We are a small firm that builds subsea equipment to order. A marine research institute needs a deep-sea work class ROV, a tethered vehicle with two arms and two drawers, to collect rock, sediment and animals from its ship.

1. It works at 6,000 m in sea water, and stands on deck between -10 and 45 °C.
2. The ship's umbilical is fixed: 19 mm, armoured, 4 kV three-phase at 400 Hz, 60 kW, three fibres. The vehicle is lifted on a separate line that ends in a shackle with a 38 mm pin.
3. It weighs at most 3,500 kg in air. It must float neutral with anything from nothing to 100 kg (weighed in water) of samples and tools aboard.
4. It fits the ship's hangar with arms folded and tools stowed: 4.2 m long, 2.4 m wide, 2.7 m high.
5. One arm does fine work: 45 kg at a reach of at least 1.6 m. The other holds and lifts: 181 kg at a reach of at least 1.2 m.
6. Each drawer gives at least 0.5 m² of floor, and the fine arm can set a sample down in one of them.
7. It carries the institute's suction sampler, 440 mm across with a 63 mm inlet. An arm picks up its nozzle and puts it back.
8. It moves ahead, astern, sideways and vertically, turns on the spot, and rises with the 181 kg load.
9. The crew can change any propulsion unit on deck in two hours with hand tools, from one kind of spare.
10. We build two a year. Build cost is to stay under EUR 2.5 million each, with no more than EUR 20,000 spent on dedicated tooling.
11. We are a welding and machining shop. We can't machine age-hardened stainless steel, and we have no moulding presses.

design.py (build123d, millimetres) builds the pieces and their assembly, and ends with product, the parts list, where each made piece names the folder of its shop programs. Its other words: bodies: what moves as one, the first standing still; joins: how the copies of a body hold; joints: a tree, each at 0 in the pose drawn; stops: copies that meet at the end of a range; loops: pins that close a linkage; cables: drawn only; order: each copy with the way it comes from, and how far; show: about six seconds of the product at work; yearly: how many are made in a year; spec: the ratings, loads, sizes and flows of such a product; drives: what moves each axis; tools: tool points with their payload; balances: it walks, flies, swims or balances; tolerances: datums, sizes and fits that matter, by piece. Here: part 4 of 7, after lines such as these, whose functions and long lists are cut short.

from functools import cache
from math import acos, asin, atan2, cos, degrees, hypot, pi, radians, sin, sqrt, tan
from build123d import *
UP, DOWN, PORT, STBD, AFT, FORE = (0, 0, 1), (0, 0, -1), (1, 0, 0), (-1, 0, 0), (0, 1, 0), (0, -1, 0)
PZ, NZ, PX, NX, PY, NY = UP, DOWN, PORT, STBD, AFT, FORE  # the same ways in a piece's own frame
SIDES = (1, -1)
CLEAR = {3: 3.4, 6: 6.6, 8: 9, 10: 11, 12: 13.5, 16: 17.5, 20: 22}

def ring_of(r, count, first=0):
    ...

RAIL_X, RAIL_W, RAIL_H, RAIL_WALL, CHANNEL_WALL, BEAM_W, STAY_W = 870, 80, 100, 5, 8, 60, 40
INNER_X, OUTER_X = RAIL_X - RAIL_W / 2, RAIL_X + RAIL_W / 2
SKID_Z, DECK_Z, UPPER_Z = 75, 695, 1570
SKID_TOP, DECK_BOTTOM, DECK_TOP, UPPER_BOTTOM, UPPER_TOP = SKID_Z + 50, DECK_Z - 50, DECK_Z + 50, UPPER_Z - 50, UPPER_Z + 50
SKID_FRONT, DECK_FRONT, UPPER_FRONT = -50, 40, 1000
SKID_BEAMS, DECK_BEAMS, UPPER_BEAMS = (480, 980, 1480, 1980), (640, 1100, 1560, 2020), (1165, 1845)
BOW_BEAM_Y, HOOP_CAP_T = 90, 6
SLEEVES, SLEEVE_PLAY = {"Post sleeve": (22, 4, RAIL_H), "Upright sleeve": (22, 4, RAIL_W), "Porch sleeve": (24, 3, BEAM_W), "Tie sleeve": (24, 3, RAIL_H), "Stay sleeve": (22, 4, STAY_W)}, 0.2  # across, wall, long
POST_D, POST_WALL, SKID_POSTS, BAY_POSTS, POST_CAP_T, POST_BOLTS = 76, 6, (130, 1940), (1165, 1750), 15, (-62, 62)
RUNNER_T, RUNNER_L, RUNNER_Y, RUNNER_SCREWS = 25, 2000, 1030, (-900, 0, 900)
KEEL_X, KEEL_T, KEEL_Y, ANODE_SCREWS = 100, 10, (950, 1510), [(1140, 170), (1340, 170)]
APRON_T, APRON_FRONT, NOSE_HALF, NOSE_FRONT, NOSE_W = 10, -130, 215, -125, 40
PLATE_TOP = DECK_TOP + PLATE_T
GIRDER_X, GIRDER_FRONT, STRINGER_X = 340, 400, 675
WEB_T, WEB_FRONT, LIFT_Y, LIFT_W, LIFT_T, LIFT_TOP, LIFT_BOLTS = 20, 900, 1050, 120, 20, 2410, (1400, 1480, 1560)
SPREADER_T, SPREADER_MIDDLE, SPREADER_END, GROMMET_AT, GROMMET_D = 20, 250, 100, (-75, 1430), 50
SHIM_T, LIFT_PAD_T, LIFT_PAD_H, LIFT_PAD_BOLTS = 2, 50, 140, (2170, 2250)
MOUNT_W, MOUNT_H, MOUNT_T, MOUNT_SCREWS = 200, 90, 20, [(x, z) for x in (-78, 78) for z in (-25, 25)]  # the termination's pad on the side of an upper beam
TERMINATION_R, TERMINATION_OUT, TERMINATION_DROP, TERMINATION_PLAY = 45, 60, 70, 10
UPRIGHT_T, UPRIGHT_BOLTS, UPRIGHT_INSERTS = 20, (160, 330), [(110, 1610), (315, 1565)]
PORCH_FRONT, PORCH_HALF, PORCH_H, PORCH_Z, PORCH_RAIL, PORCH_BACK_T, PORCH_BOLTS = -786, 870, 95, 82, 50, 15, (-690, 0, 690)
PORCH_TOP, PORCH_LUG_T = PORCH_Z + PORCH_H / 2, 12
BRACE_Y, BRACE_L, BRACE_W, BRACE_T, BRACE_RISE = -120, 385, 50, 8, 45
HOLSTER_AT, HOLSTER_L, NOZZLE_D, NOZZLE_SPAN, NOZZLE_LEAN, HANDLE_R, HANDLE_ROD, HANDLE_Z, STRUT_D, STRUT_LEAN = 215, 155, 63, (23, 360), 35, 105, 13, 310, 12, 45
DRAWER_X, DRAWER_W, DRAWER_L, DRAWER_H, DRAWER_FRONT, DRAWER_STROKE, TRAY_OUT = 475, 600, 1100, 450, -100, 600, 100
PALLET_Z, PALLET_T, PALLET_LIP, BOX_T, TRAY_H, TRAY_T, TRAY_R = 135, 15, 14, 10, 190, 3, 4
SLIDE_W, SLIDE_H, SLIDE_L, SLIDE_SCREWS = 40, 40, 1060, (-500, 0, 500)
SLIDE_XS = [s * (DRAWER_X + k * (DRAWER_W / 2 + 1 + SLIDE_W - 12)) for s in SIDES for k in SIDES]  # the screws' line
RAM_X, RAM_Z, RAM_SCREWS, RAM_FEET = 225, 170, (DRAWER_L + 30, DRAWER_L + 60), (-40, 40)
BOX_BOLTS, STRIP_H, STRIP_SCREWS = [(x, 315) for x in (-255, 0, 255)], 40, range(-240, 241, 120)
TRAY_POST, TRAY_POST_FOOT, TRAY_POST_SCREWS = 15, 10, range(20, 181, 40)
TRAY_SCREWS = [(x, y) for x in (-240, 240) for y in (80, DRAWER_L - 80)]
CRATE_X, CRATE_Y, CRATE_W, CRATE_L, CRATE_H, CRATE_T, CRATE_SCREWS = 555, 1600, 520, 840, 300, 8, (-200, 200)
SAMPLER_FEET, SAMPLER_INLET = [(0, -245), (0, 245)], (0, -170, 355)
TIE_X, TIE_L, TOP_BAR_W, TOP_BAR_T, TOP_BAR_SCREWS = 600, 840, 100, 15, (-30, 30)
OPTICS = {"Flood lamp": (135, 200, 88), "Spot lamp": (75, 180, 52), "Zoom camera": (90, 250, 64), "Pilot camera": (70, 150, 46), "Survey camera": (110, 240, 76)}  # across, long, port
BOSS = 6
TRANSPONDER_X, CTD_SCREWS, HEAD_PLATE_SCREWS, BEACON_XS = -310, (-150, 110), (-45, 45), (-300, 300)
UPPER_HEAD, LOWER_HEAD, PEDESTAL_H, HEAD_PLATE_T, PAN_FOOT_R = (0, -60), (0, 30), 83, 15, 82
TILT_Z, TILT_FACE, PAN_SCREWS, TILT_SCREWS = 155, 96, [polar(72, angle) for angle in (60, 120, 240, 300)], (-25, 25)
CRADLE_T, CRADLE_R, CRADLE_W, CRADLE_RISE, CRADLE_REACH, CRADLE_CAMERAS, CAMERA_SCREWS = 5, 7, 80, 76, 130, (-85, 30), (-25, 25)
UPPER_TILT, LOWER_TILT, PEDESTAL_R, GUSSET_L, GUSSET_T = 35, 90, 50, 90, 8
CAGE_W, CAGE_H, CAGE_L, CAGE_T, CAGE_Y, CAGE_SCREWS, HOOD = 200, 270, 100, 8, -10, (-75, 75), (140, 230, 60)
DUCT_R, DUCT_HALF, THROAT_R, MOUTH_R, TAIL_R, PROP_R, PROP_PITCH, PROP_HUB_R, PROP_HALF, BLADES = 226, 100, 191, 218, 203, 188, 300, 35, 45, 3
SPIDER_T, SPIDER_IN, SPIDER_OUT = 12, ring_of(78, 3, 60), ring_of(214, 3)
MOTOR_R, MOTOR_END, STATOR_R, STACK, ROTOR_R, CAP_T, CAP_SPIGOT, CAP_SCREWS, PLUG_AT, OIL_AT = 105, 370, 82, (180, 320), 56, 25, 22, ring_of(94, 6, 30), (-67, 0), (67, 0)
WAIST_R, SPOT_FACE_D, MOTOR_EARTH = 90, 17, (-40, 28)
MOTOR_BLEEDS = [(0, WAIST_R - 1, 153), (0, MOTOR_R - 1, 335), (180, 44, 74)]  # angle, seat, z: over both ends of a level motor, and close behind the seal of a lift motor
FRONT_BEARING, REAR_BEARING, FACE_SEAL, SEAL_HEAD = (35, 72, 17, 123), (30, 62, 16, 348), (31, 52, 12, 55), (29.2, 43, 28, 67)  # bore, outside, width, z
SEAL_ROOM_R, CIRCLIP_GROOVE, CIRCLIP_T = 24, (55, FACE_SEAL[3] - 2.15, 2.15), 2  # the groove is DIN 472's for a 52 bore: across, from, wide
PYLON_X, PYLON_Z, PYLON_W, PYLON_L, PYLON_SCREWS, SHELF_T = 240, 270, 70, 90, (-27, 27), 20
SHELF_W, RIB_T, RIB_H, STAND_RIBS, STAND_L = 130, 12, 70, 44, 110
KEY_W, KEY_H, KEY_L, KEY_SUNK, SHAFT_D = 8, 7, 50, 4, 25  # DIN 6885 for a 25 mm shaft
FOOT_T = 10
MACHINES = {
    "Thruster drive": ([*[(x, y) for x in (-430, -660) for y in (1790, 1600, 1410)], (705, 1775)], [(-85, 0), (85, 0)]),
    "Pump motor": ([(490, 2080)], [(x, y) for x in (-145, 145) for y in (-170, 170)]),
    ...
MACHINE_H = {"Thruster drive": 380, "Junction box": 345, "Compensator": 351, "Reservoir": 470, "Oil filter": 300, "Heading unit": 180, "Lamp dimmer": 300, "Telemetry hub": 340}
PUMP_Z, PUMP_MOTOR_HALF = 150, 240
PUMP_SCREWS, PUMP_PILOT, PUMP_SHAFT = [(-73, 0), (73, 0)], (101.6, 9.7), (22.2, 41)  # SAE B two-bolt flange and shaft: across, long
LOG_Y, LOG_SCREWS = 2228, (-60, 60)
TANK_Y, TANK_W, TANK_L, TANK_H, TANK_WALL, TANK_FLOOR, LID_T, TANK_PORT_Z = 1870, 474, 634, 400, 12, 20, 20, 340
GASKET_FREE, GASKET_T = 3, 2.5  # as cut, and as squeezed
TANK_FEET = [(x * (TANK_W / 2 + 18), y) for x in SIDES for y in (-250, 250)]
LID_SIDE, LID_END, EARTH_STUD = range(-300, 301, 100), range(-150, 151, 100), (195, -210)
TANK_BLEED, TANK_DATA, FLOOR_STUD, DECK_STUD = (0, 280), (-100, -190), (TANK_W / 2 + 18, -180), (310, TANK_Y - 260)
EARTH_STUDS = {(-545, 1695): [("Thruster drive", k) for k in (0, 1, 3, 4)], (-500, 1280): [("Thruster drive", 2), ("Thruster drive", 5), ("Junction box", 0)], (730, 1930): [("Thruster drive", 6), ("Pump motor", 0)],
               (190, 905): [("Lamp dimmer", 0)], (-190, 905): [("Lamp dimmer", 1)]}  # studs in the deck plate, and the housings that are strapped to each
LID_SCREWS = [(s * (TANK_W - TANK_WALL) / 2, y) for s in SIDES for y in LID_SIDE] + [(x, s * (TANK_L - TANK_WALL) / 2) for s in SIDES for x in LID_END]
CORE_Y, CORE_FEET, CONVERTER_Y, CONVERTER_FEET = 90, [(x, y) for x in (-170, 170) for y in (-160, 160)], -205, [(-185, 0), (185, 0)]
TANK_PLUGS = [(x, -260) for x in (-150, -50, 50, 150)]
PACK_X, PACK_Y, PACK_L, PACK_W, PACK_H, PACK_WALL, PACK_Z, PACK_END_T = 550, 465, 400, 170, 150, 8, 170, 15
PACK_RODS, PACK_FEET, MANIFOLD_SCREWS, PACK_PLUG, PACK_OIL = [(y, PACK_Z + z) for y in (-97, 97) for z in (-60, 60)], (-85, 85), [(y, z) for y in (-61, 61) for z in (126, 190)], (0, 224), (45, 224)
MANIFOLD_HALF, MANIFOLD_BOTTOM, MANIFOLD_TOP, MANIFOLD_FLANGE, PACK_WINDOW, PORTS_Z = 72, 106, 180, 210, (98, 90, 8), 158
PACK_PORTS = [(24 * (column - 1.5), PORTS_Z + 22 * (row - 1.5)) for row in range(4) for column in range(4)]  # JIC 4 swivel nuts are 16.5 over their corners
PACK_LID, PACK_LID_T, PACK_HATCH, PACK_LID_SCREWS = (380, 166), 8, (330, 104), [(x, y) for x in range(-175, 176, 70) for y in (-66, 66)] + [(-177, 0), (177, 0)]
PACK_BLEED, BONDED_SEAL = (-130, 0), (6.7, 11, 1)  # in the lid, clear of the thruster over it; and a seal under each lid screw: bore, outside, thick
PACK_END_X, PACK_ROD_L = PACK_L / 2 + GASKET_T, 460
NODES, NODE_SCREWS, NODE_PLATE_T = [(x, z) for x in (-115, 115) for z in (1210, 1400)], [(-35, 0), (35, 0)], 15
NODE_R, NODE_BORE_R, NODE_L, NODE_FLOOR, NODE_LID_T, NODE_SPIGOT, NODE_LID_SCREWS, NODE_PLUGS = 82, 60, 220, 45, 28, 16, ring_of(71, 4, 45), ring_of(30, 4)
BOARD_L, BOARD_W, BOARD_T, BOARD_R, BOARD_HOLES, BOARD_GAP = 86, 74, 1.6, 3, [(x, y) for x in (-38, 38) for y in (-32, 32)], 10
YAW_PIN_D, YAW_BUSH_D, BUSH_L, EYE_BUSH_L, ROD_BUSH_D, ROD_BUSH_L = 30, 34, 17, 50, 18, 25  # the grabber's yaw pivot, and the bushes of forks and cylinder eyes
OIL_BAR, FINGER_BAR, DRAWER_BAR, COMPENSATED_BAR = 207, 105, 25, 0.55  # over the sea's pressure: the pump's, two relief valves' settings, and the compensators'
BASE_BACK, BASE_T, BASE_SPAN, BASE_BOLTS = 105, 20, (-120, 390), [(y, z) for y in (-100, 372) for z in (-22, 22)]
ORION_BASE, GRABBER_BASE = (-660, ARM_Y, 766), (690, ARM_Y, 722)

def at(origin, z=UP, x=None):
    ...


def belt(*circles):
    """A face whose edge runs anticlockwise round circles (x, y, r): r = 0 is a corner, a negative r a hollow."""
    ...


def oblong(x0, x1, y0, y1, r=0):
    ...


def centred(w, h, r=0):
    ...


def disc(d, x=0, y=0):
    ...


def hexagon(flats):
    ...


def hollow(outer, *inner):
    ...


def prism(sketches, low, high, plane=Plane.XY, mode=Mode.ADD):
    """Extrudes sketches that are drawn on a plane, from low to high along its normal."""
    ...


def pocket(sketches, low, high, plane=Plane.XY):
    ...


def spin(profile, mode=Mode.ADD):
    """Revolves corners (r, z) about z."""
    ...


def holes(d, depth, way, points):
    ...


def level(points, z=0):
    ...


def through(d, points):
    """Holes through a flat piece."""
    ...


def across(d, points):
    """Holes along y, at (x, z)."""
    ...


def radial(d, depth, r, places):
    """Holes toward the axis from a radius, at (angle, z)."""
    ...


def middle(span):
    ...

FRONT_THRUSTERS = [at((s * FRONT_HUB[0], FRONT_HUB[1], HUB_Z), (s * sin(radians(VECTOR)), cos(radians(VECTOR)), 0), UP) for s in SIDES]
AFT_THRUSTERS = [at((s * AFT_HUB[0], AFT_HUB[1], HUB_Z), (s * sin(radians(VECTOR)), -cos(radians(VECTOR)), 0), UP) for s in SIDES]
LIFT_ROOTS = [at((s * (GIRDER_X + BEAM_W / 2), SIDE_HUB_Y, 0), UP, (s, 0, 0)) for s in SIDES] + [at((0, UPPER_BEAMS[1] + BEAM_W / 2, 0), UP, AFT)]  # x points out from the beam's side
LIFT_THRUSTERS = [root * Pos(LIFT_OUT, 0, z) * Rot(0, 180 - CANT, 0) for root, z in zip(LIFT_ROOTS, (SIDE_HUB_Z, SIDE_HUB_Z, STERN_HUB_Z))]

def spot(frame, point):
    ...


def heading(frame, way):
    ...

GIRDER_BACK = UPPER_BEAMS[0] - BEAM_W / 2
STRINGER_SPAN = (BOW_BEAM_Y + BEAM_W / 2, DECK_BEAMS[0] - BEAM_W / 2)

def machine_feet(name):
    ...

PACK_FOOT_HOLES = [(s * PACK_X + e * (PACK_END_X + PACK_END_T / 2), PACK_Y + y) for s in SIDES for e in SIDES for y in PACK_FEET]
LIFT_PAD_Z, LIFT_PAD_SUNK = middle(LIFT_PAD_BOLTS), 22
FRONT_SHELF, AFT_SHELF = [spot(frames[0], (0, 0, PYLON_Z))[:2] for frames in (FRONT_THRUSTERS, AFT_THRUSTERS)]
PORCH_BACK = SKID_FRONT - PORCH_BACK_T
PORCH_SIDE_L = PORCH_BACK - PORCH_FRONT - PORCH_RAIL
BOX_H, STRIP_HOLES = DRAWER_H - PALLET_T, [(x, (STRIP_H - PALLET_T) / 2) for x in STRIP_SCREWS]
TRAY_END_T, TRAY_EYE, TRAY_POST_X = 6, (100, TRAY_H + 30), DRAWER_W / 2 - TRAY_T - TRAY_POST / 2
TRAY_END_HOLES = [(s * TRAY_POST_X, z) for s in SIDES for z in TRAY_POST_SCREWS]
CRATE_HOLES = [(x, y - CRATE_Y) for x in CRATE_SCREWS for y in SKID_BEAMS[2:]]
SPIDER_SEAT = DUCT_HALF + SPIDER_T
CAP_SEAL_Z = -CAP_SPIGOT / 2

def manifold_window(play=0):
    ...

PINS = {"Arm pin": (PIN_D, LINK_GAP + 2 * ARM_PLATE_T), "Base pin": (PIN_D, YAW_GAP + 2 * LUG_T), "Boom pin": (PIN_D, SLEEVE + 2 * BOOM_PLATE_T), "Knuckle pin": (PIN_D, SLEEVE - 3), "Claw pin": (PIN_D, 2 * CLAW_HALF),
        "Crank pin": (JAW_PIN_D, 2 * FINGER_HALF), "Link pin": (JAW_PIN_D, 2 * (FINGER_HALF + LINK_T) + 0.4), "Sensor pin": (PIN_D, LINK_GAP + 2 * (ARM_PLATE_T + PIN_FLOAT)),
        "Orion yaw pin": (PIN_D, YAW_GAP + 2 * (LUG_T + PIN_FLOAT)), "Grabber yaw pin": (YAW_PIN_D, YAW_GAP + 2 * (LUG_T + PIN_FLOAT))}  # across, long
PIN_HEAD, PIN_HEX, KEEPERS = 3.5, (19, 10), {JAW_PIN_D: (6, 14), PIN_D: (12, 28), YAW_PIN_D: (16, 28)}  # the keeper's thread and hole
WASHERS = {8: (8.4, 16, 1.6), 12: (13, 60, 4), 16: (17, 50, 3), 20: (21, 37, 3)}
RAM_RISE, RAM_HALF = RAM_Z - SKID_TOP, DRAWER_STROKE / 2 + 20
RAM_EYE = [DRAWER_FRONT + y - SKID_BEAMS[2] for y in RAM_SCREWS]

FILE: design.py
def make_drawer_ram_rod():
    with BuildPart() as part:
        spin([(0, RAM_EYE[1]), (10, RAM_EYE[1]), (10, RAM_HALF - 40), (20, RAM_HALF - 40), (20, RAM_HALF), (0, RAM_HALF)])
        prism(centred(40, 2 * (RAM_Z - PALLET_Z - PALLET_T), 4), RAM_EYE[0] - 14, RAM_EYE[1] + 18)
        across(CLEAR[10], [(0, z) for z in RAM_EYE])
    return part.part


TILT_TAPS = (8, 12, NX, [(TILT_FACE, y, 0) for y in TILT_SCREWS])


def make_pan_base():
    with BuildPart() as part:
        spin([(0, 0), (PAN_FOOT_R, 0), (PAN_FOOT_R, FOOT_T), (49, FOOT_T), (49, 85), (45, 90), (25.05, 90), (25.05, 40), (0, 40)])
        through(CLEAR[6], PAN_SCREWS)
    return part.part


def make_pan_tilt_head():
    with BuildPart() as part:
        spin([(0, 40.5), (25, 40.5), (25, 90.5), (42, 90.5), (42, TILT_Z), (0, TILT_Z)])
        prism(disc(104, 0, TILT_Z), -70, TILT_FACE - 15, Plane.YZ)
        prism(disc(84, 0, TILT_Z), -90, -70, Plane.YZ)
        holes(40.1, 60, NX, [(TILT_FACE - 15, 0, TILT_Z)])
    return part.part


def make_tilt_shaft():
    with BuildPart() as part:
        prism(disc(40), TILT_FACE - 74.5, TILT_FACE, Plane.YZ)
        prism(disc(80), TILT_FACE - 14.5, TILT_FACE, Plane.YZ)
        holes(*TILT_TAPS)
    return part.part


def optic_taps(name):
    return 8, 15, NX, [(OPTICS[name][0] / 2 + BOSS, 0, z) for z in (0, *(CAMERA_SCREWS if "camera" in name else ()))]


def make_optic(name):
    """A lamp's or camera's pressure housing, looking along z."""
    d, length, port = OPTICS[name]
    r, half = d / 2, length / 2
    fins = [p for k in range(3) for p in ((r - 4, half - 78 + 12 * k), (r - 8, half - 78 + 12 * k), (r - 8, half - 72 + 12 * k), (r - 4, half - 72 + 12 * k))] if "lamp" in name else []
    fins += [p for z in (-70, 45) for p in ((r - 4, z), (r - 1, z), (r - 1, z + 12), (r - 4, z + 12))] if name == "Zoom camera" else []  # clamping bands
    with BuildPart() as part:
        spin([(0, -half), (11, -half), (11, 22 - half), (r - 14, 22 - half), (r - 4, 36 - half), *fins, (r - 4, half - 36), (r, half - 36), (r, half - 4), (r - 4, half), (port / 2 + 3, half), (port / 2, half - 5), (port / 2, half - 16), (0, half - 16)])
        prism(oblong(r - 14, r + BOSS, -14, 14), -36, 36 if "camera" in name else 14)
        holes(*optic_taps(name))
        if name == "Flood lamp":  # the bezel's screws, and the vents round its hood
            holes(7, 4, NZ, level(ring_of((r + port / 2) / 2, 8), half))
            for hole in radial(9, 6, r, [(15 + 30 * k, half - 18) for k in range(12)]):
                holes(*hole)
    return part.part


def make_optic_port(name):
    _, length, port = OPTICS[name]
    with BuildPart() as part:
        spin([(0, length / 2 - 16), (port / 2, length / 2 - 16), (port / 2, length / 2 - 6), (port / 4, length / 2 - 3), (0, length / 2 - 2)])
    return part.part


def make_lens_hood():
    """Pushed over the survey camera's bezel."""
    d, (w, h, length) = OPTICS["Survey camera"][0], HOOD
    with BuildPart() as part:
        prism(centred(d + 10, d + 10, 8), -30, 0)
        loft([centred(d + 10, d + 10, 8), Pos(0, 0, length) * centred(w, h, 8)])
        loft([centred(d, d, 4), Pos(0, 0, length) * centred(w - 8, h - 8, 4)], mode=Mode.SUBTRACT)
        holes(d - 0.6, 30, NZ, [(0, 0, 0)])
    return part.part


STEM_TAPS = (8, 20, PZ, [(0, 0, 0)])


def make_sonar():
    with BuildPart() as part:
        spin([(0, 0), (58, 0), (58, 45), (61, 45), (61, 57), (58, 57), (58, 110), (61, 110), (61, 122), (58, 122), (58, 160), (72, 160), (72, 205, 14), (0, 205)])
        holes(*STEM_TAPS)
    return part.part


def make_light_bar():
    with BuildPart() as part:
        spin([(0, 0), (34, 0), (34, 165), (42, 165), (42, 185), (38, 185), (38, 280), (30, 280), (30, 335), (0, 335)])
        prism(centred(270, 60, 6), 335, 378)
        prism(oblong(-60, 25, 33, 42), 0, 160)
        pocket([oblong(x, x + 12, 25, 135, 5) for x in (-50, -24, 2)], -45, -32, Plane.XZ)
        holes(*STEM_TAPS)
    return part.part


def make_flash():
    with BuildPart() as part:
        spin([(0, 0), (30, 0), (30, 40), (52, 50), (52, 150), (82, 175), (82, 200), (70, 200), (66, 190), (0, 190)])
        holes(*STEM_TAPS)
    return part.part


def make_transponder():
    with BuildPart() as part:
        spin([(0, 0), (45, 0), (45, 65), (75, 65), (75, 88), (71, 88), (71, 94), (75, 94), (75, 118, 10), (0, 118)])
        holes(*STEM_TAPS)
    return part.part


CTD_TAPS = (8, 18, PY, [(0, 0, z) for z in CTD_SCREWS])


def make_ctd_probe():
    with BuildPart() as part:
        for d, z0, z1 in ((36, -260, -190), (56, -190, 140), (44, 140, 215), (20, 215, 250)):
            prism(disc(d, 0, 42), z0, z1)
        for z in CTD_SCREWS:
            prism(belt((-20, 0, 0), (20, 0, 0), (0, 42, 34)), z - 14, z + 14)
        holes(*CTD_TAPS)
    return part.part


def make_termination():
    """Its flange lies on a pad, and its bend stiffener leads the umbilical up through the float."""
    top = LIFT_TOP - UPPER_Z
    with BuildPart() as part:
        spin([(0, -TERMINATION_DROP), (TERMINATION_R, -TERMINATION_DROP), (TERMINATION_R, 130), (25, 250), (25, top - 90), (12, top), (0, top)])
        prism(centred(MOUNT_W, MOUNT_H, 8), TERMINATION_OUT - SHELF_T, TERMINATION_OUT, Plane.XZ)
        across(CLEAR[12], MOUNT_SCREWS)
    return part.part


def footed(feet, pad=16):
    """A foot plate with holes for its screws."""
    xs, ys = [p[0] for p in feet], [p[1] for p in feet]
    prism(oblong(min(xs) - pad, max(xs) + pad, min(ys) - pad, max(ys) + pad, 10), 0, FOOT_T)
    through(CLEAR[8], feet)


def bottle(d, high, neck):
    r = d / 2
    spin([(0, 0), (r, 0), (r, 30), (r - 4, 30), (r - 4, high - 60), (r, high - 60), (r, high - 30), (neck, high - 30), (neck, high), (0, high)])


def make_thruster_drive():
    with BuildPart() as part:
        footed(MACHINES["Thruster drive"][1])
        bottle(146, MACHINE_H["Thruster drive"], 30)
    return part.part


def make_lamp_dimmer():
    with BuildPart() as part:
        footed(MACHINES["Lamp dimmer"][1], 14)
        bottle(112, MACHINE_H["Lamp dimmer"], 34)
    return part.part


def make_junction_box():
    with BuildPart() as part:
        footed(MACHINES["Junction box"][1])
        prism(centred(170, 150, 12), 0, 330)
        prism(centred(180, 160, 15), 330, MACHINE_H["Junction box"])
    return part.part


def make_compensator():
    with BuildPart() as part:
        footed(MACHINES["Compensator"][1], 14)
        bottle(125, MACHINE_H["Compensator"], 14)
    return part.part


def make_reservoir():
    with BuildPart() as part:
        footed(MACHINES["Reservoir"][1])
        bottle(176, MACHINE_H["Reservoir"], 32)
    return part.part


def make_oil_filter():
    with BuildPart() as part:
        footed(MACHINES["Oil filter"][1], 14)
        bottle(92, MACHINE_H["Oil filter"], 22)
    return part.part


PUMP_TAPS = (12, 25, PY, [(x, -PUMP_MOTOR_HALF, PUMP_Z + z) for x, z in PUMP_SCREWS])


def make_pump_motor():
    with BuildPart() as part:
        footed(MACHINES["Pump motor"][1])
        prism(disc(240, 0, PUMP_Z), -PUMP_MOTOR_HALF, PUMP_MOTOR_HALF, Plane.XZ)
        for y in (-PUMP_MOTOR_HALF, PUMP_MOTOR_HALF - 30):
            prism(disc(262, 0, PUMP_Z), y, y + 30, Plane.XZ)
        prism(centred(150, 300), 0, 70)
        holes(*PUMP_TAPS)
        for d, depth in (PUMP_PILOT, PUMP_SHAFT):
            holes(d + 0.05, depth + 1, PY, [(0, -PUMP_MOTOR_HALF, PUMP_Z)])
    return part.part


def make_pump():
    with BuildPart() as part:
        prism(belt((PUMP_SCREWS[0][0], 0, 16), (0, 0, 60), (PUMP_SCREWS[1][0], 0, 16), (0, 0, 60)), 0, 20)
        prism(centred(116, 140, 30), 20, 210)
        prism(oblong(-30, 30, 0, 110, 8), 110, 200)
        for d, length in (PUMP_PILOT, PUMP_SHAFT):
            prism(disc(d), -length, 0)
        through(CLEAR[12], PUMP_SCREWS)
    return part.part


def make_tool_valve_pack():
    with BuildPart() as part:
        footed(MACHINES["Tool valve pack"][1])
        prism(centred(290, 150, 12), 0, 320)
        prism([disc(22, x, z) for x in (-100, -50, 0, 50, 100) for z in (150, 200, 250)], 75, 92, Plane.XZ)
    return part.part


def make_heading_unit():
    with BuildPart() as part:
        footed(MACHINES["Heading unit"][1])
        prism(centred(215, 190, 15), 0, 165)
        prism(centred(225, 200, 20), 165, MACHINE_H["Heading unit"])
    return part.part


def make_telemetry_hub():
    with BuildPart() as part:
        footed(MACHINES["Telemetry hub"][1])
        bottle(200, MACHINE_H["Telemetry hub"], 80)
    return part.part


CARD_T, STANDOFF_L, STANDOFF_STUD = 1.6, 45, 20
CARD_Z, STANDOFF_TAPS = BOARD_GAP + BOARD_T + STANDOFF_L, (3, 10, NZ, [(0, 0, STANDOFF_L)])


def make_multiplexer_card():
    with BuildPart() as part:
        prism(centred(BOARD_L, BOARD_W, BOARD_R), 0, CARD_T)
        prism(centred(56, 50), CARD_T, 12)
        through(3.2, BOARD_HOLES)
    return part.part


def make_standoff():
    with BuildPart() as part:
        prism(disc(3), -STANDOFF_STUD, 0)
        prism(hexagon(5), 0, STANDOFF_L)
        holes(*STANDOFF_TAPS)
    return part.part


def make_trim_weight():
    with BuildPart() as part:
        footed(MACHINES["Trim weight"][1])
        prism(centred(250, 100, 10), 0, 80)
    return part.part


LOG_TAPS = (8, 16, PZ, level([(x, 0) for x in LOG_SCREWS]))


def make_doppler_log():
    with BuildPart() as part:
        spin([(0, 0), (78, 0), (78, 130), (100, 140), (100, 190), (40, 222), (0, 222)])
        holes(*LOG_TAPS)
    return part.part


def make_anode():
    with BuildPart() as part:
        footed(ANODE_SCREWS)
        prism(oblong(ANODE_SCREWS[0][0] + 18, ANODE_SCREWS[1][0] - 18, ANODE_SCREWS[0][1] - 30, ANODE_SCREWS[0][1] + 30, 15), 0, 22)
    return part.part


def make_transformer():
    with BuildPart() as part:
        footed(CORE_FEET)
        prism([centred(410, 110)], 0, 375)
        prism([Pos(x, 0) * centred(132, 290, 55) for x in (-140, 0, 140)], 70, 310)
    return part.part


def make_converter():
    with BuildPart() as part:
        footed(CONVERTER_FEET)
        prism(centred(330, 170, 8), 0, 330)
    return part.part


MANIFOLD_BOARDS, COILS, COIL_H, PORT_BOSS, PORT_L = (75, 170), [(x, y) for x in (240, 276, 312, 348) for y in (-51, -17, 17, 51)], 36, GASKET_T + PACK_END_T + 2, 14
MANIFOLD_TAPS = [(8, 18, PX, [(0, y, z) for y, z in MANIFOLD_SCREWS]), (3, 11, NZ, level([(u + x, y) for u in MANIFOLD_BOARDS for x, y in BOARD_HOLES], MANIFOLD_TOP))]


def make_valve_manifold():
    with BuildPart() as part:
        prism(oblong(0, 370, -MANIFOLD_HALF, MANIFOLD_HALF), MANIFOLD_BOTTOM, MANIFOLD_TOP)
        prism(oblong(0, 22, -MANIFOLD_HALF, MANIFOLD_HALF), MANIFOLD_TOP, MANIFOLD_FLANGE)
        prism(manifold_window(1), -PORT_BOSS, 0, Plane.YZ)
        prism([hollow(disc(11.1, *p), disc(4.4, *p)) for p in PACK_PORTS], -PORT_BOSS - PORT_L, -PORT_BOSS, Plane.YZ)
        prism([disc(30, *p) for p in COILS], MANIFOLD_TOP, MANIFOLD_TOP + COIL_H)
        for taps in MANIFOLD_TAPS:
            holes(*taps)
    return part.part


def make_suction_sampler():
    with BuildPart() as part:
        footed(SAMPLER_FEET)
        prism(disc(440), 0, 25)
        prism([disc(120, *p) for p in ring_of(158, 8)] + [disc(110)], 25, 235)
        prism(disc(440), 235, 260)
        prism(disc(150), 260, 400)
        prism(disc(NOZZLE_D, 0, SAMPLER_INLET[2]), 0, -SAMPLER_INLET[1], Plane.XZ)
    return part.part


# ======================================================================== where each copy stands, in the order of assembly
PLACES, BODIES, JOINS, JOINTS, LOOPS, DRIVES, STOPS, STEPS, FASTENERS = {}, {"frame": []}, [], [], [], [], [], [[]], {}
HERE = Location()


def copy(piece, place, body="frame"):
    PLACES.setdefault(piece, []).append(place)
    name = f"{piece}-{len(PLACES[piece])}"
    BODIES.setdefault(body, []).append(name)
    return name


def put(names, way, on=HERE, travel=150):
    STEPS[-1].append({"put": names, "from": heading(on, way), "travel": travel})


def reached_by(*moves):
    """Gives the last step the rest of its way out."""
    step = STEPS[-1][-1]
    step["path"] = [tuple(Vector(step.pop("from")) * step.pop("travel")), *moves]


def fit(piece, place=HERE, way=UP, on=HERE, body="frame", travel=150, **joins):
    """Places one copy in the frame on, coming from way, and joins it to those named: weld=[...], press=[...]."""
    name = copy(piece, on * place, body)
    put([name], way, on, travel)
    JOINS.extend([name, other, kind] for kind, others in joins.items() for other in others)
    return name


def several(piece, points, way, on=HERE, body="frame", travel=40):
    """Places copies whose z points along way, in one step."""
    names = [copy(piece, on * at(p, way), body) for p in points]
    put(names, way, on, travel)
    return names


def screws(d, length, points, way, on=HERE, body="frame", kind="Screw"):
    FASTENERS[piece := f"{kind} M{d}x{length}" + " with thread lock" * (kind == "Button screw")] = (kind, d, length)
    return several(piece, points, way, on, body, length + 5)


def shifted(points, way, distance):
    return [tuple(Vector(p) + Vector(way) * distance) for p in points]


def bolts(d, length, points, way, grip=None, washer=False, on=HERE, body="frame", kind="Bolt"):
    """Bolts whose heads bear at points, with lock nuts behind a grip."""
    if washer:
        several(f"Washer M{d}", points, way, on, body)
    screws(d, length, shifted(points, way, WASHERS[d][2] if washer else 0), way, on, body, kind)
    if grip:
        several(f"Lock nut M{d}", shifted(points, way, -grip), tuple(-Vector(way)), on, body)


def aside():
    STEPS.append([])


def bring(group, way, on=HERE, travel=300):
    steps = STEPS.pop()
    STEPS[-1].append({"group": group, "steps": steps})
    put(["@" + group], way, on, travel)


def joint(name, kind, on, moves, frame, axis, span=None, pose=0, point=(0, 0, 0)):
    JOINTS.append({"name": name, "type": kind, "on": on, "moves": moves, "at": spot(frame, point), "axis": heading(frame, axis), **({"range": [span[0] - pose, span[1] - pose]} if span else {})})


def drive(name, by, rated, peak, speed, brake=False):
    DRIVES.append({"joint": name, "by": by, "rated": rated, "peak": peak, "speed": speed, "brake": brake})


def pull_of(bore, rod, bar=OIL_BAR):
    """A cylinder's force, with and without its seals' friction; with no rod, its push."""
    force = bar / 10 * pi / 4 * (bore ** 2 - rod ** 2)
    return round(0.95 * force, -2), round(force, -2)


def unit(pieces, place, bodies, way, on=HERE, travel=150):
    """Places the parts of one bought unit in one step."""
    names = [copy(piece, on * place, body) for piece, body in zip(pieces, bodies)]
    put(names, way, on, travel)
    return names


def athwart(y, z, x=0):
    """For beams that lie across the vehicle, and for plates that are drawn in the side view."""
    return at((x, y, z), PORT, AFT)


def side_plate(s, x, t):
    return athwart(0, 0, x if s > 0 else -x - t)


def facing(x, y, z):
    """For plates that are drawn in the front view."""
    return at((x, y, z), FORE, PORT)


def lengthwise(x, y, z, s=1):
    """For sections that lie fore and aft; their x points to the side s."""
    return at((x, y, z), (0, -s, 0), (s, 0, 0))


def rail_pair(piece, z):
    """Two bent rails, one turned over, that meet in the middle of the stern."""
    first = fit(piece, Pos(0, 0, z))
    return [first, fit(piece, Pos(0, 0, z) * Rot(0, 180, 0), weld=[first])]


def sleeves(piece, host, points, way):
    JOINS.extend([name, host, "weld"] for name in several(piece, points, way, travel=SLEEVES[piece][2] + 5))


def rivet_nuts(host, xs, y):
    JOINS.extend([name, host, "crimp"] for name in several("Rivet nut", [(x, y, SKID_TOP) for x in xs], UP))


def adapters(points, way, on=HERE, body="frame"):
    several("Hose adapter", points, way, on, body)


# ---- Skid
skid = rail_pair("Skid rail", SKID_Z)
beams = [fit("Skid front beam", athwart(SKID_FRONT + BEAM_W / 2, SKID_Z), FORE, weld=skid)]
sleeves("Porch sleeve", beams[0], [(x, SKID_FRONT + BEAM_W, PORCH_Z) for x in PORCH_BOLTS], FORE)
beams += [fit(piece, athwart(y, SKID_Z), weld=skid) for piece, y in zip(2 * ["Drawer beam"] + 2 * ["Crate beam"], SKID_BEAMS)]
for k, y in enumerate(SKID_BEAMS):
    fit("Skid grating", Pos(0, y - (SKID_BEAMS[1] - SKID_BEAMS[0]) / 2, RUNNER_T), weld=beams[k:k + 2])
for s in SIDES:
    fit("Keel plate", side_plate(s, KEEL_X, KEEL_T), weld=beams[2:4])
    for y in SKID_POSTS:
        leg = fit("Skid post", Pos(s * RAIL_X, y, SKID_TOP), weld=[skid[s < 0]])
        fit("Post cap", Pos(s * RAIL_X, y, DECK_BOTTOM - POST_CAP_T), weld=[leg])
for host, y in zip(beams, SLIDE_SCREWS):
    rivet_nuts(host, SLIDE_XS, SKID_BEAMS[0] + y)
for host, y in zip(beams[3:], SKID_BEAMS[2:]):
    rivet_nuts(host, [s * (CRATE_X + x) for s in SIDES for x in CRATE_SCREWS], y)
rivet_nuts(beams[3], [s * RAM_X + x for s in SIDES for x in RAM_FEET], SKID_BEAMS[2])

for s in SIDES:
    fit("Runner", lengthwise(s * RAIL_X, RUNNER_Y, RUNNER_T / 2), DOWN)
    bolts(8, 25, [(s * RAIL_X, RUNNER_Y + y, 12) for y in RUNNER_SCREWS], DOWN, washer=True, kind="Screw")
    face = s * (KEEL_X + KEEL_T)
    fit("Anode", at((face, 0, 0), PORT, AFT) if s > 0 else at((face, ANODE_SCREWS[0][0] + ANODE_SCREWS[1][0], 0), STBD, FORE), (s, 0, 0))
    screws(8, 20, [(face + s * FOOT_T, y, z) for y, z in ANODE_SCREWS], (s, 0, 0))

# ---- Porch
aside()
back = fit("Porch back", athwart(SKID_FRONT - PORCH_BACK_T / 2, PORCH_Z))
rails = [fit("Porch side", lengthwise(s * (PORCH_HALF - PORCH_RAIL / 2), PORCH_BACK - PORCH_SIDE_L / 2, PORCH_Z, s), FORE, weld=[back]) for s in SIDES]
fit("Porch front", athwart(PORCH_FRONT + PORCH_RAIL / 2, PORCH_Z), FORE, weld=rails)
fit("Porch grating", Pos(0, PORCH_BACK - PORCH_SIDE_L / 2, PORCH_Z - 38), weld=[back, *rails])
for s, rail in zip(SIDES, rails):
    fit("Porch lug", side_plate(s, PORCH_HALF - PORCH_LUG_T, PORCH_LUG_T), weld=[rail])
fit("Stay brace", athwart(BRACE_Y + BRACE_W, PORCH_TOP, -PORCH_HALF), weld=[rails[1]])
bring("porch", FORE)
bolts(16, 100, [(x, PORCH_BACK, PORCH_Z) for x in PORCH_BOLTS], FORE, PORCH_BACK_T + BEAM_W, True)

# ---- Drawers and crates
for x, k in zip(SLIDE_XS, 2 * SIDES):
    inward = -1 if (x > 0) == (k > 0) else 1
    fit("Drawer slide", lengthwise(x, SKID_BEAMS[0], SKID_TOP, inward))
    bolts(8, 60, [(x, SKID_BEAMS[0] + y, SKID_TOP + SLIDE_H) for y in SLIDE_SCREWS], UP, washer=True, kind="Screw")
for s, name, out in ((1, "port drawer", 0), (-1, "starboard drawer", TRAY_OUT)):
    floor = Pos(s * DRAWER_X, DRAWER_FRONT - out, PALLET_Z + PALLET_T)
    aside()
    base = fit("Box pallet" if s > 0 else "Tray pallet", Pos(0, 0, -PALLET_T), on=floor, body=name)
    if s > 0:
        walls = [fit("Box side", side_plate(k, DRAWER_W / 2 - BOX_T, BOX_T), on=floor, body=name, weld=[base]) for k in SIDES]
        for piece, y in (("Box end", BOX_T), ("Box end", DRAWER_L), ("Box divider", 400)):
            fit(piece, facing(0, y, 0), on=floor, body=name, travel=500, weld=[base, *walls])
        fit("Box strip", facing(0, 0, 0), FORE, floor, name)
        screws(6, 20, [(x, -BOX_T, z) for x, z in STRIP_HOLES], FORE, floor, name, "Flange screw")
        bolts(10, 25, [(x, 0, z) for x, z in BOX_BOLTS], FORE, BOX_T, on=floor, body=name, kind="Screw")  # tools' lanyards are tied to them
    else:
        aside()
        tray = fit("Tray", lengthwise(0, 0, 0, -1), on=floor, body=name)
        for k, way, y in ((1, FORE, 0), (-1, AFT, DRAWER_L)):
            for x in (TRAY_POST_X, -TRAY_POST_X):
                fit("Tray post", Pos(x, y + k * (TRAY_END_T + TRAY_POST / 2), 0), on=floor, body=name, travel=TRAY_H, weld=[tray])
            fit("Tray end", facing(0, max(y, TRAY_END_T), 0), way, floor, name)
            screws(6, 20, [(x, y, z) for x, z in TRAY_END_HOLES], way, floor, name, "Flange screw")
        bring("tray", UP)
        screws(6, 16, level(TRAY_SCREWS, TRAY_T), UP, floor, name, "Flange screw")
    ram = lengthwise(s * RAM_X, SKID_BEAMS[2], RAM_Z, -1)
    eye = [(s * (RAM_X - DRAWER_X), y) for y in RAM_SCREWS]
    screws(10, 70, level(eye, -PALLET_T), DOWN, floor, name, "Countersunk screw")
    bring(name, FORE, travel=1400)
    parts = [copy("Drawer ram barrel", ram), copy("Drawer ram rod", Pos(0, -out, 0) * ram, name)]
    put(parts, UP)
    several("Lock nut M10", level(eye, 2 * (RAM_Z - PALLET_Z - PALLET_T)), UP, floor, name)
    screws(8, 25, [(s * RAM_X + x, SKID_BEAMS[2], SKID_TOP + FOOT_T) for x in RAM_FEET], UP)
    joint(name, "slide", "frame", name, ram, NZ, (0, DRAWER_STROKE), out)
    drive(name, parts, *pull_of(40, 0, DRAWER_BAR), 100, True)
    STOPS += [{"joint": name, "at": end - out, "between": parts} for end in (0, DRAWER_STROKE)]
for s in SIDES:
    crate = Pos(s * CRATE_X, CRATE_Y, SKID_TOP)
    aside()
    base = fit("Crate floor", on=crate)
    walls = [fit("Crate side", Pos(0, 0, CRATE_T) * side_plate(k, CRATE_W / 2 - CRATE_T, CRATE_T), on=crate, weld=[base]) for k in SIDES]
    for y in (CRATE_T - CRATE_L / 2, CRATE_L / 2):
        fit("Crate end", facing(0, y, CRATE_T), on=crate, travel=350, weld=[base, *walls])
    bring(f"crate {s}", UP)
    screws(8, 25, level(CRATE_HOLES, CRATE_T), UP, crate)
fit("Suction sampler", Pos(0, 0, CRATE_T), on=crate, travel=400)
screws(8, 20, level(SAMPLER_FEET, CRATE_T + FOOT_T), UP, crate)

# ---- Main frame
aside()
deck = rail_pair("Deck rail", DECK_Z)
for s, rail in zip(SIDES, deck):
    sleeves("Post sleeve", rail, [(s * RAIL_X, y + dy, DECK_BOTTOM) for y in SKID_POSTS for dy in POST_BOLTS], UP)
    sleeves("Upright sleeve", rail, [(s * INNER_X, y, DECK_Z) for y in UPRIGHT_BOLTS], (s, 0, 0))
beams = [fit("Deck beam", athwart(y, DECK_Z), weld=deck) for y in DECK_BEAMS]
bow = fit("Bow beam", at((0, BOW_BEAM_Y, DECK_Z), STBD, FORE), weld=deck)
for s in SIDES:
    fit("Arm stringer", lengthwise(s * STRINGER_X, middle(STRINGER_SPAN), DECK_Z), weld=[bow, beams[0]])
apron = fit("Apron", Pos(0, 0, DECK_BOTTOM - APRON_T), DOWN, weld=[bow])
nose = [fit("Nose side", lengthwise(s * (NOSE_HALF - NOSE_W / 2), BOW_BEAM_Y - BEAM_W / 2 if s > 0 else NOSE_FRONT + NOSE_W, DECK_Z, s), weld=[apron, bow]) for s in SIDES]
fit("Nose beam", at((0, NOSE_FRONT + NOSE_W / 2, DECK_Z), STBD, FORE), weld=[apron, *nose])
plate = fit("Nose plate", Pos(0, 0, DECK_TOP), weld=[bow, *nose])
pedestal = fit("Pedestal", Pos(*LOWER_HEAD, PLATE_TOP), weld=[plate])
for s in SIDES:
    fit("Pedestal gusset", lengthwise(LOWER_HEAD[0] + s * PEDESTAL_R, LOWER_HEAD[1] + s * GUSSET_T / 2, PLATE_TOP, s), (s, 0, 0), travel=50, weld=[plate, pedestal])
fit("Arm mount", facing(ORION_BASE[0], BOW_BEAM_Y - BEAM_W / 2, 0), weld=[bow, apron])
fit("Arm mount", at((GRABBER_BASE[0], BOW_BEAM_Y - BEAM_W / 2 - BASE_T, 0), AFT, STBD), weld=[bow, apron])
plate = fit("Deck plate", Pos(0, 0, DECK_TOP), weld=beams)
posts = [fit("Bay post", Pos(s * RAIL_X, y, DECK_TOP), weld=[deck[s < 0]]) for s in SIDES for y in BAY_POSTS]
upper = fit("Upper hoop", Pos(0, 0, UPPER_Z), weld=posts)
for s in SIDES:
    fit("Hoop cap", facing(s * RAIL_X, UPPER_FRONT, UPPER_Z), FORE, weld=[upper])
beams = [fit("Upper beam", athwart(y, UPPER_Z), weld=[upper]) for y in UPPER_BEAMS]
for y, host in zip(UPPER_BEAMS, beams):
    sleeves("Tie sleeve", host, [(s * TIE_X, y, UPPER_BOTTOM) for s in SIDES], UP)
webs = [fit("Lift web", side_plate(s, LIFT_T / 2 + SHIM_T, WEB_T), FORE, weld=[plate, beams[0]]) for s in SIDES]
spreader = fit("Lift spreader", facing(0, GIRDER_BACK + SPREADER_T, 0), AFT, weld=[beams[0], *webs])
fit("Node plate", facing(0, WEB_FRONT, 0), FORE, weld=webs)
girders = [fit("Girder", lengthwise(s * GIRDER_X, (GIRDER_FRONT + GIRDER_BACK) / 2, UPPER_Z), weld=[beams[0]]) for s in SIDES]
for s, girder in zip(SIDES, girders):
    flip, top = Pos(0, 0, UPPER_BOTTOM) if s > 0 else Pos(0, 0, UPPER_BOTTOM + SHELF_T) * Rot(0, 180, 0), UPPER_BOTTOM + SHELF_T
    front, aft = fit("Front shelf", flip, weld=[girder]), fit("Aft shelf", flip, weld=[beams[1]])
    for edge in (k * (SHELF_W / 2 - RIB_T) for k in SIDES):
        fit("Front rib", lengthwise(s * (GIRDER_X + BEAM_W / 2), FRONT_SHELF[1] + edge + s * RIB_T / 2, top, s), weld=[front, girder])
        fit("Aft rib", athwart(UPPER_BEAMS[1] + BEAM_W / 2, top, s * AFT_SHELF[0] + edge - RIB_T / 2), weld=[aft, beams[1]])
for piece, root, thruster, host in zip(("Stand rib", "Stand rib", "Stern rib"), LIFT_ROOTS, LIFT_THRUSTERS, (*girders, beams[1])):
    ribs = [fit(piece, facing(0, y, 0), PX, root, weld=[host]) for y in (STAND_RIBS + RIB_T, -STAND_RIBS)]
    fit("Thruster stand", at((PYLON_X, 0, PYLON_Z), PX, PZ), NX, thruster, weld=ribs)
fit("Mount pad", at((0, UPPER_BEAMS[0] + BEAM_W / 2, UPPER_Z), AFT, STBD), weld=[beams[0]])
# The frame's welds are now inspected and it is painted; only then is foam glued under the deck.
for s in SIDES:
    fit("Bow block", Pos(0, 0, DECK_Z) * Rot(0, 90 - 90 * s, 0) * Pos(0, 0, -RAIL_H / 2), DOWN, glue=[plate])
    fit("Stern block", Pos(0, 0, DECK_Z) * Rot(0, 90 - 90 * s, 0) * Pos(0, 0, -RAIL_H / 2), DOWN, glue=[plate])
    for bay in zip(DECK_BEAMS, DECK_BEAMS[1:]):
        fit("Deck block", Pos(s * INNER_X / 2, middle(bay), DECK_BOTTOM), DOWN, glue=[plate])
fit("Grommet", facing(GROMMET_AT[0], GIRDER_BACK, GROMMET_AT[1]), FORE, travel=40, press=[spreader])
fit("Lift bar", athwart(0, 0, -LIFT_T / 2), travel=300)
for s in SIDES:
    fit("Lift shim", side_plate(s, LIFT_T / 2, SHIM_T), travel=270)
bolts(20, 90, [(LIFT_T / 2 + SHIM_T + WEB_T, LIFT_Y, z) for z in LIFT_BOLTS], PORT, LIFT_T + 2 * (SHIM_T + WEB_T))
for s in SIDES:
    fit("Lift pad", at((s * LIFT_T / 2, LIFT_Y, LIFT_PAD_Z), UP, (s, 0, 0)), (s, 0, 0))
grip = LIFT_T + 2 * (LIFT_PAD_T - LIFT_PAD_SUNK)
bolts(16, 100, [(grip / 2, LIFT_Y, z) for z in LIFT_PAD_BOLTS], PORT, grip)
for stud in (DECK_STUD, *EARTH_STUDS):
    screws(8, 10, [(*stud, PLATE_TOP)], UP)

# ---- Transformer tank
TANK = Pos(0, TANK_Y, PLATE_TOP)
LID_Z = TANK_FLOOR + TANK_H + GASKET_T
aside()
base = fit("Tank floor", on=TANK)
walls = [fit("Tank side", Pos(0, 0, TANK_FLOOR) * side_plate(s, TANK_W / 2 - TANK_WALL, TANK_WALL), on=TANK, weld=[base]) for s in SIDES]
for y in (TANK_WALL - TANK_L / 2, TANK_L / 2):
    fit("Tank end", facing(0, y, TANK_FLOOR), on=TANK, travel=450, weld=[base, *walls])
for piece, y, feet in (("Transformer", CORE_Y, CORE_FEET), ("Converter", CONVERTER_Y, CONVERTER_FEET)):
    fit(piece, Pos(0, y, TANK_FLOOR), on=TANK, travel=450)
    screws(8, 20, level(feet, FOOT_T), UP, TANK * Pos(0, y, TANK_FLOOR))
fit("Tank gasket", Pos(0, 0, LID_Z - GASKET_T), on=TANK)
fit("Tank lid", Pos(0, 0, LID_Z), on=TANK)
screws(6, 35, level(LID_SCREWS, LID_Z + LID_T), UP, TANK)
several("Penetrator", level(TANK_PLUGS, LID_Z + LID_T), UP, TANK)
several("Connector", level([TANK_DATA], LID_Z + LID_T), UP, TANK)
several("Bleed screw", level([TANK_BLEED], LID_Z + LID_T), UP, TANK)
screws(8, 12, [(*EARTH_STUD, LID_Z + LID_T), (*FLOOR_STUD, TANK_FLOOR)], UP, TANK)
for s in SIDES:
    adapters([(s * TANK_W / 2, 0, TANK_FLOOR + TANK_PORT_Z)], (s, 0, 0), TANK)
bring("tank", AFT, travel=1400)
screws(8, 30, level(TANK_FEET, TANK_FLOOR), UP, TANK)


# ---- Valve packs, nodes and the other machinery
BOARDS = []


def mount_board(frame, card=False):
    BOARDS.append(frame)
    several("Board spacer", level(BOARD_HOLES), UP, frame)
    fit("Switch board", Pos(0, 0, BOARD_GAP), on=frame)
    if card:
        several("Standoff", level(BOARD_HOLES, BOARD_GAP + BOARD_T), UP, frame)
        fit("Multiplexer card", Pos(0, 0, CARD_Z), on=frame)
        screws(3, 8, level(BOARD_HOLES, CARD_Z + CARD_T), UP, frame)
    else:
        screws(3, 20, level(BOARD_HOLES, BOARD_GAP + BOARD_T), UP, frame)


WAYS_OUT = {"Trim weight": [(0, 0, 100), (0, 900, 0)], "Compensator": [(0, 0, 480), (0, 1600, 0)], "Lamp dimmer": [(0, 0, 900)], "Telemetry hub": [(0, 0, 100), (0, -900, 0)]}
for piece, (places, _) in MACHINES.items():
    if piece == "Pump motor":
        PUMP = facing(places[0][0], places[0][1] - PUMP_MOTOR_HALF, PLATE_TOP + PUMP_Z)
        aside()
        fit(piece, Pos(*places[0], PLATE_TOP))
        fit("Pump", on=PUMP, travel=60)
        screws(12, 40, level(PUMP_SCREWS, 20), PZ, PUMP)
        bring("pump", UP, travel=150)
    else:
        for x, y in places:
            fit(piece, Pos(x, y, PLATE_TOP), travel=900 if piece == "Lamp dimmer" else 150)
    screws(8, 20, level(machine_feet(piece), PLATE_TOP + FOOT_T), UP)
    if piece in WAYS_OUT:
        reached_by(*WAYS_OUT[piece])
PACKS = [Pos(s * PACK_X, PACK_Y, PLATE_TOP) * Rot(0, 0, 90 - 90 * s) for s in SIDES]
for k, pack in enumerate(PACKS):
    outside = PACK_END_X + PACK_END_T
    aside()
    fit("Pack port plate", athwart(0, 0, -outside), on=pack)
    fit("Manifold gasket", athwart(0, 0, -PACK_END_X), PX, pack)
    fit("Valve manifold", Pos(-PACK_L / 2, 0, 0), PX, pack)
    screws(8, 30, [(-outside, y, z) for y, z in MANIFOLD_SCREWS], NX, pack)
    for x in MANIFOLD_BOARDS:
        mount_board(pack * Pos(x - PACK_L / 2, 0, MANIFOLD_TOP))
    several("Connector", [(-outside, *PACK_PLUG)], NX, pack)
    adapters([(-outside, *PACK_OIL)], NX, pack)
    aside()
    case = fit("Pack case", athwart(0, PACK_Z), on=pack)
    for x, way in ((-PACK_L / 2 - GASKET_FREE, NX), (PACK_L / 2, PX)):
        fit("Pack gasket", athwart(0, PACK_Z, x), way, pack, glue=[case])
    bring(f"pack case {k + 1}", PX, pack, 500)
    hatch = pack * Pos(0, 0, PACK_Z + PACK_H / 2)
    fit("Lid gasket", on=hatch)
    fit("Pack lid", Pos(0, 0, GASKET_T), on=hatch)
    several("Bonded seal", level(PACK_LID_SCREWS, GASKET_T + PACK_LID_T), UP, hatch)
    screws(6, 20, level(PACK_LID_SCREWS, GASKET_T + PACK_LID_T + BONDED_SEAL[2]), UP, hatch)
    several("Bleed screw", level([PACK_BLEED], GASKET_T + PACK_LID_T), UP, hatch)
    fit("Pack cover", athwart(0, 0, PACK_END_X), PX, pack)
    several("Pack rod", [(PACK_ROD_L / 2, y, z) for y, z in PACK_RODS], PX, pack, travel=PACK_ROD_L)
    for s in SIDES:
        several("Lock nut M8", [(s * outside, y, z) for y, z in PACK_RODS], (s, 0, 0), pack)
    bring(f"valve pack {k + 1}", FORE, travel=150)
screws(8, 25, level(PACK_FOOT_HOLES, DECK_TOP), DOWN)
fit("Doppler log", at((0, LOG_Y, DECK_TOP), DOWN, PORT), DOWN)
screws(8, 25, [(x, LOG_Y, PLATE_TOP) for x in LOG_SCREWS], UP)
NODE_LIDS = [facing(x, WEB_FRONT - NODE_PLATE_T - NODE_L, z) for x, z in NODES]
for k, lid in enumerate(NODE_LIDS):
    aside()
    fit("Node bottle", Pos(0, 0, -NODE_L), on=lid)
    aside()
    fit("Node O-ring", Pos(0, 0, -NODE_SPIGOT / 2), NZ, lid, press=[fit("Node lid", on=lid)])
    several("Connector", level(NODE_PLUGS, NODE_LID_T), PZ, lid)
    mount_board(lid * at((0, 0, -NODE_SPIGOT), NZ, PX), True)
    bring(f"node lid {k + 1}", PZ, lid)
    screws(6, 40, level(NODE_LID_SCREWS, NODE_LID_T), PZ, lid)
    bring(f"node {k + 1}", FORE)
screws(8, 30, [(x + dx, WEB_FRONT, z + dz) for x, z in NODES for dx, dz in NODE_SCREWS], AFT)

# ---- Thrusters
THRUSTERS = dict(zip(("front port", "front starboard", "aft port", "aft starboard", "port lift", "starboard lift", "aft lift"), FRONT_THRUSTERS + AFT_THRUSTERS + LIFT_THRUSTERS))
for side, frame in THRUSTERS.items():
    name = f"{side} propeller"
    aside()
    housing = fit("Motor housing", on=frame)
    stator = fit("Thruster stator", way=PZ, on=frame, travel=250, glue=[housing])
    aside()
    shaft = fit("Propeller shaft", on=frame, body=name)
    rotor = fit("Thruster rotor", way=PZ, on=frame, body=name, travel=220, glue=[shaft])
    front = unit(("Front bearing inner", "Front bearing outer"), Pos(0, 0, FRONT_BEARING[3]), (name, "frame"), NZ, frame, 250)
    rear = unit(("Rear bearing inner", "Rear bearing outer"), Pos(0, 0, REAR_BEARING[3]), (name, "frame"), PZ, frame)
    bring(f"{side} rotor", PZ, frame, 460)
    cap = frame * Pos(0, 0, MOTOR_END)
    aside()
    cover = fit("Motor cap", on=cap)
    fit("Motor O-ring", Pos(0, 0, CAP_SEAL_Z), NZ, cap, press=[cover])
    several("Motor connector", level([PLUG_AT], CAP_T), PZ, cap)
    adapters(level([OIL_AT], CAP_T), PZ, cap)
    screws(6, 10, level([MOTOR_EARTH], -CAP_SPIGOT), NZ, cap)
    bring(f"{side} cap", PZ, frame)
    JOINS += [[ring, seat, "press"] for ring, seat in zip(front + rear, (shaft, housing, shaft, cover))]
    screws(8, 40, level(CAP_SCREWS, CAP_T), PZ, cap)
    fit("Seal head", Pos(0, 0, SEAL_HEAD[3]), NZ, frame, name, 200, press=[shaft])
    fit("Face seal", Pos(0, 0, FACE_SEAL[3]), NZ, frame, press=[housing])
    fit("Seal circlip", Pos(0, 0, FACE_SEAL[3] - CIRCLIP_T), NZ, frame, snap=[housing])
    for angle, r, z in MOTOR_BLEEDS:
        several("Bleed screw", [(r, 0, z)], PX, frame * Rot(0, 0, angle))
    fit("Spider", Pos(0, 0, DUCT_HALF), NZ, frame, travel=220)
    screws(8, 25, level(SPIDER_IN, DUCT_HALF), NZ, frame)
    fit("Key", Pos(SHAFT_D / 2 - KEY_SUNK, 0, 0), PX, frame, name, press=[shaft])
    fit("Propeller", way=NZ, on=frame, body=name)
    several("Washer M20", [(0, 0, -PROP_HALF)], NZ, frame, name)
    several("Lock nut M20", [(0, 0, -PROP_HALF - WASHERS[20][2])], NZ, frame, name)
    fit("Duct", way=NZ, on=frame, travel=220)
    screws(8, 30, level(SPIDER_OUT, SPIDER_SEAT), PZ, frame)
    fit("Pylon", Pos(0, 0, PYLON_Z), PX, frame)
    bring(f"{side} thruster", *((UP, HERE, 700) if "lift" in side else (AFT, HERE, 700) if "aft" in side else (NZ, frame, 100)))
    screws(12, 170, [(PYLON_X + SHELF_T, 0, PYLON_Z + z) for z in PYLON_SCREWS], PX, frame)
    if "lift" in side:
        reached_by(*([(0, -300, 0), (0, 0, 1200)] if "aft" in side else [(0, 0, -150), (1200 if "port" in side else -1200, 0, 0)]))
    joint(name, "hinge", "frame", name, frame, PZ)
    drive(name, [stator, rotor], 60, 90, 6000)


# ---- Camera heads
CAMERA_PLACES = {}


def optic(name, place, way, on=HERE, body="frame"):
    return unit((name, name + " port"), place, (body, body), way, on)[0]


def camera_head(name, base, cameras, look, tilt, span):
    """A pan and tilt unit on base; its cameras look along look times y."""
    cradle = base * Pos(0, 0, TILT_Z) * Rot(tilt, 0, 0)
    pan, tilted = f"{name} pan", f"{name} tilt"
    parts = [copy("Pan base", base), copy("Pan tilt head", base, pan), copy("Tilt shaft", cradle, tilted)]
    put(parts, PZ, base)
    screws(6, 25, level(PAN_SCREWS, FOOT_T), PZ, base)
    aside()
    fit("Camera cradle", facing(0, 0, 0), on=cradle, body=tilted)
    for camera, x in zip(cameras, CRADLE_CAMERAS):
        place = at((x, 0, CRADLE_RISE + OPTICS[camera][0] / 2 + BOSS), (0, look, 0), NZ)
        CAMERA_PLACES[name, x] = cradle * place
        optic(camera, place, PZ, cradle, tilted)
    screws(8, 16, [(x, y, CRADLE_RISE - CRADLE_T) for x in CRADLE_CAMERAS for y in CAMERA_SCREWS], NZ, cradle, tilted, "Button screw")
    bring(f"{name} cameras", PZ, cradle, 130)
    screws(8, 16, [(TILT_FACE + CRADLE_T, y, 0) for y in TILT_SCREWS], PX, cradle, tilted, "Button screw")
    joint(pan, "hinge", "frame", pan, base, PZ, (-90, 90))
    joint(tilted, "hinge", pan, tilted, cradle, PX, span, tilt)
    drive(pan, parts[:2], 30, 45, 30, True)
    drive(tilted, parts[1:], 30, 45, 30, True)


camera_head("lower", Pos(*LOWER_HEAD, PLATE_TOP + PEDESTAL_H), 2 * ["Zoom camera"], -1, LOWER_TILT, (-30, 90))
CAGE = facing(0, CAGE_Y, DECK_BOTTOM - APRON_T - CAGE_H / 2)
SURVEY_CAMERA = CAGE * at((0, CAGE_T - CAGE_H / 2 + OPTICS["Survey camera"][0] / 2 + BOSS, 0), PZ, NY)
fit("Camera cage", CAGE, DOWN)
screws(8, 16, [(x, CAGE_H / 2 - CAGE_T, 0) for x in CAGE_SCREWS], NY, CAGE)
camera = optic("Survey camera", SURVEY_CAMERA, FORE)
fit("Lens hood", Pos(0, 0, OPTICS["Survey camera"][1] / 2), PZ, SURVEY_CAMERA, press=[camera])
screws(8, 20, [(0, -CAGE_H / 2, z) for z in CAMERA_SCREWS], NY, CAGE)
bring("main frame", UP, travel=700)
for s in SIDES:
    bolts(12, 120, [(s * RAIL_X, y + dy, DECK_TOP) for y in SKID_POSTS for dy in POST_BOLTS], UP)


# ---- Arms
def pin_through(piece, frame, point, axis, body):
    d, length = PINS[piece]
    head, tail = shifted([point], axis, length / 2), shifted([point], axis, -length / 2)
    several(piece, head, axis, frame, body, length + 5)
    if d == YAW_PIN_D:
        bolts(KEEPERS[d][0], 25, tail, tuple(-Vector(axis)), washer=True, on=frame, body=body)
    else:
        screws(KEEPERS[d][0], d, tail, tuple(-Vector(axis)), frame, body, "Flange screw")
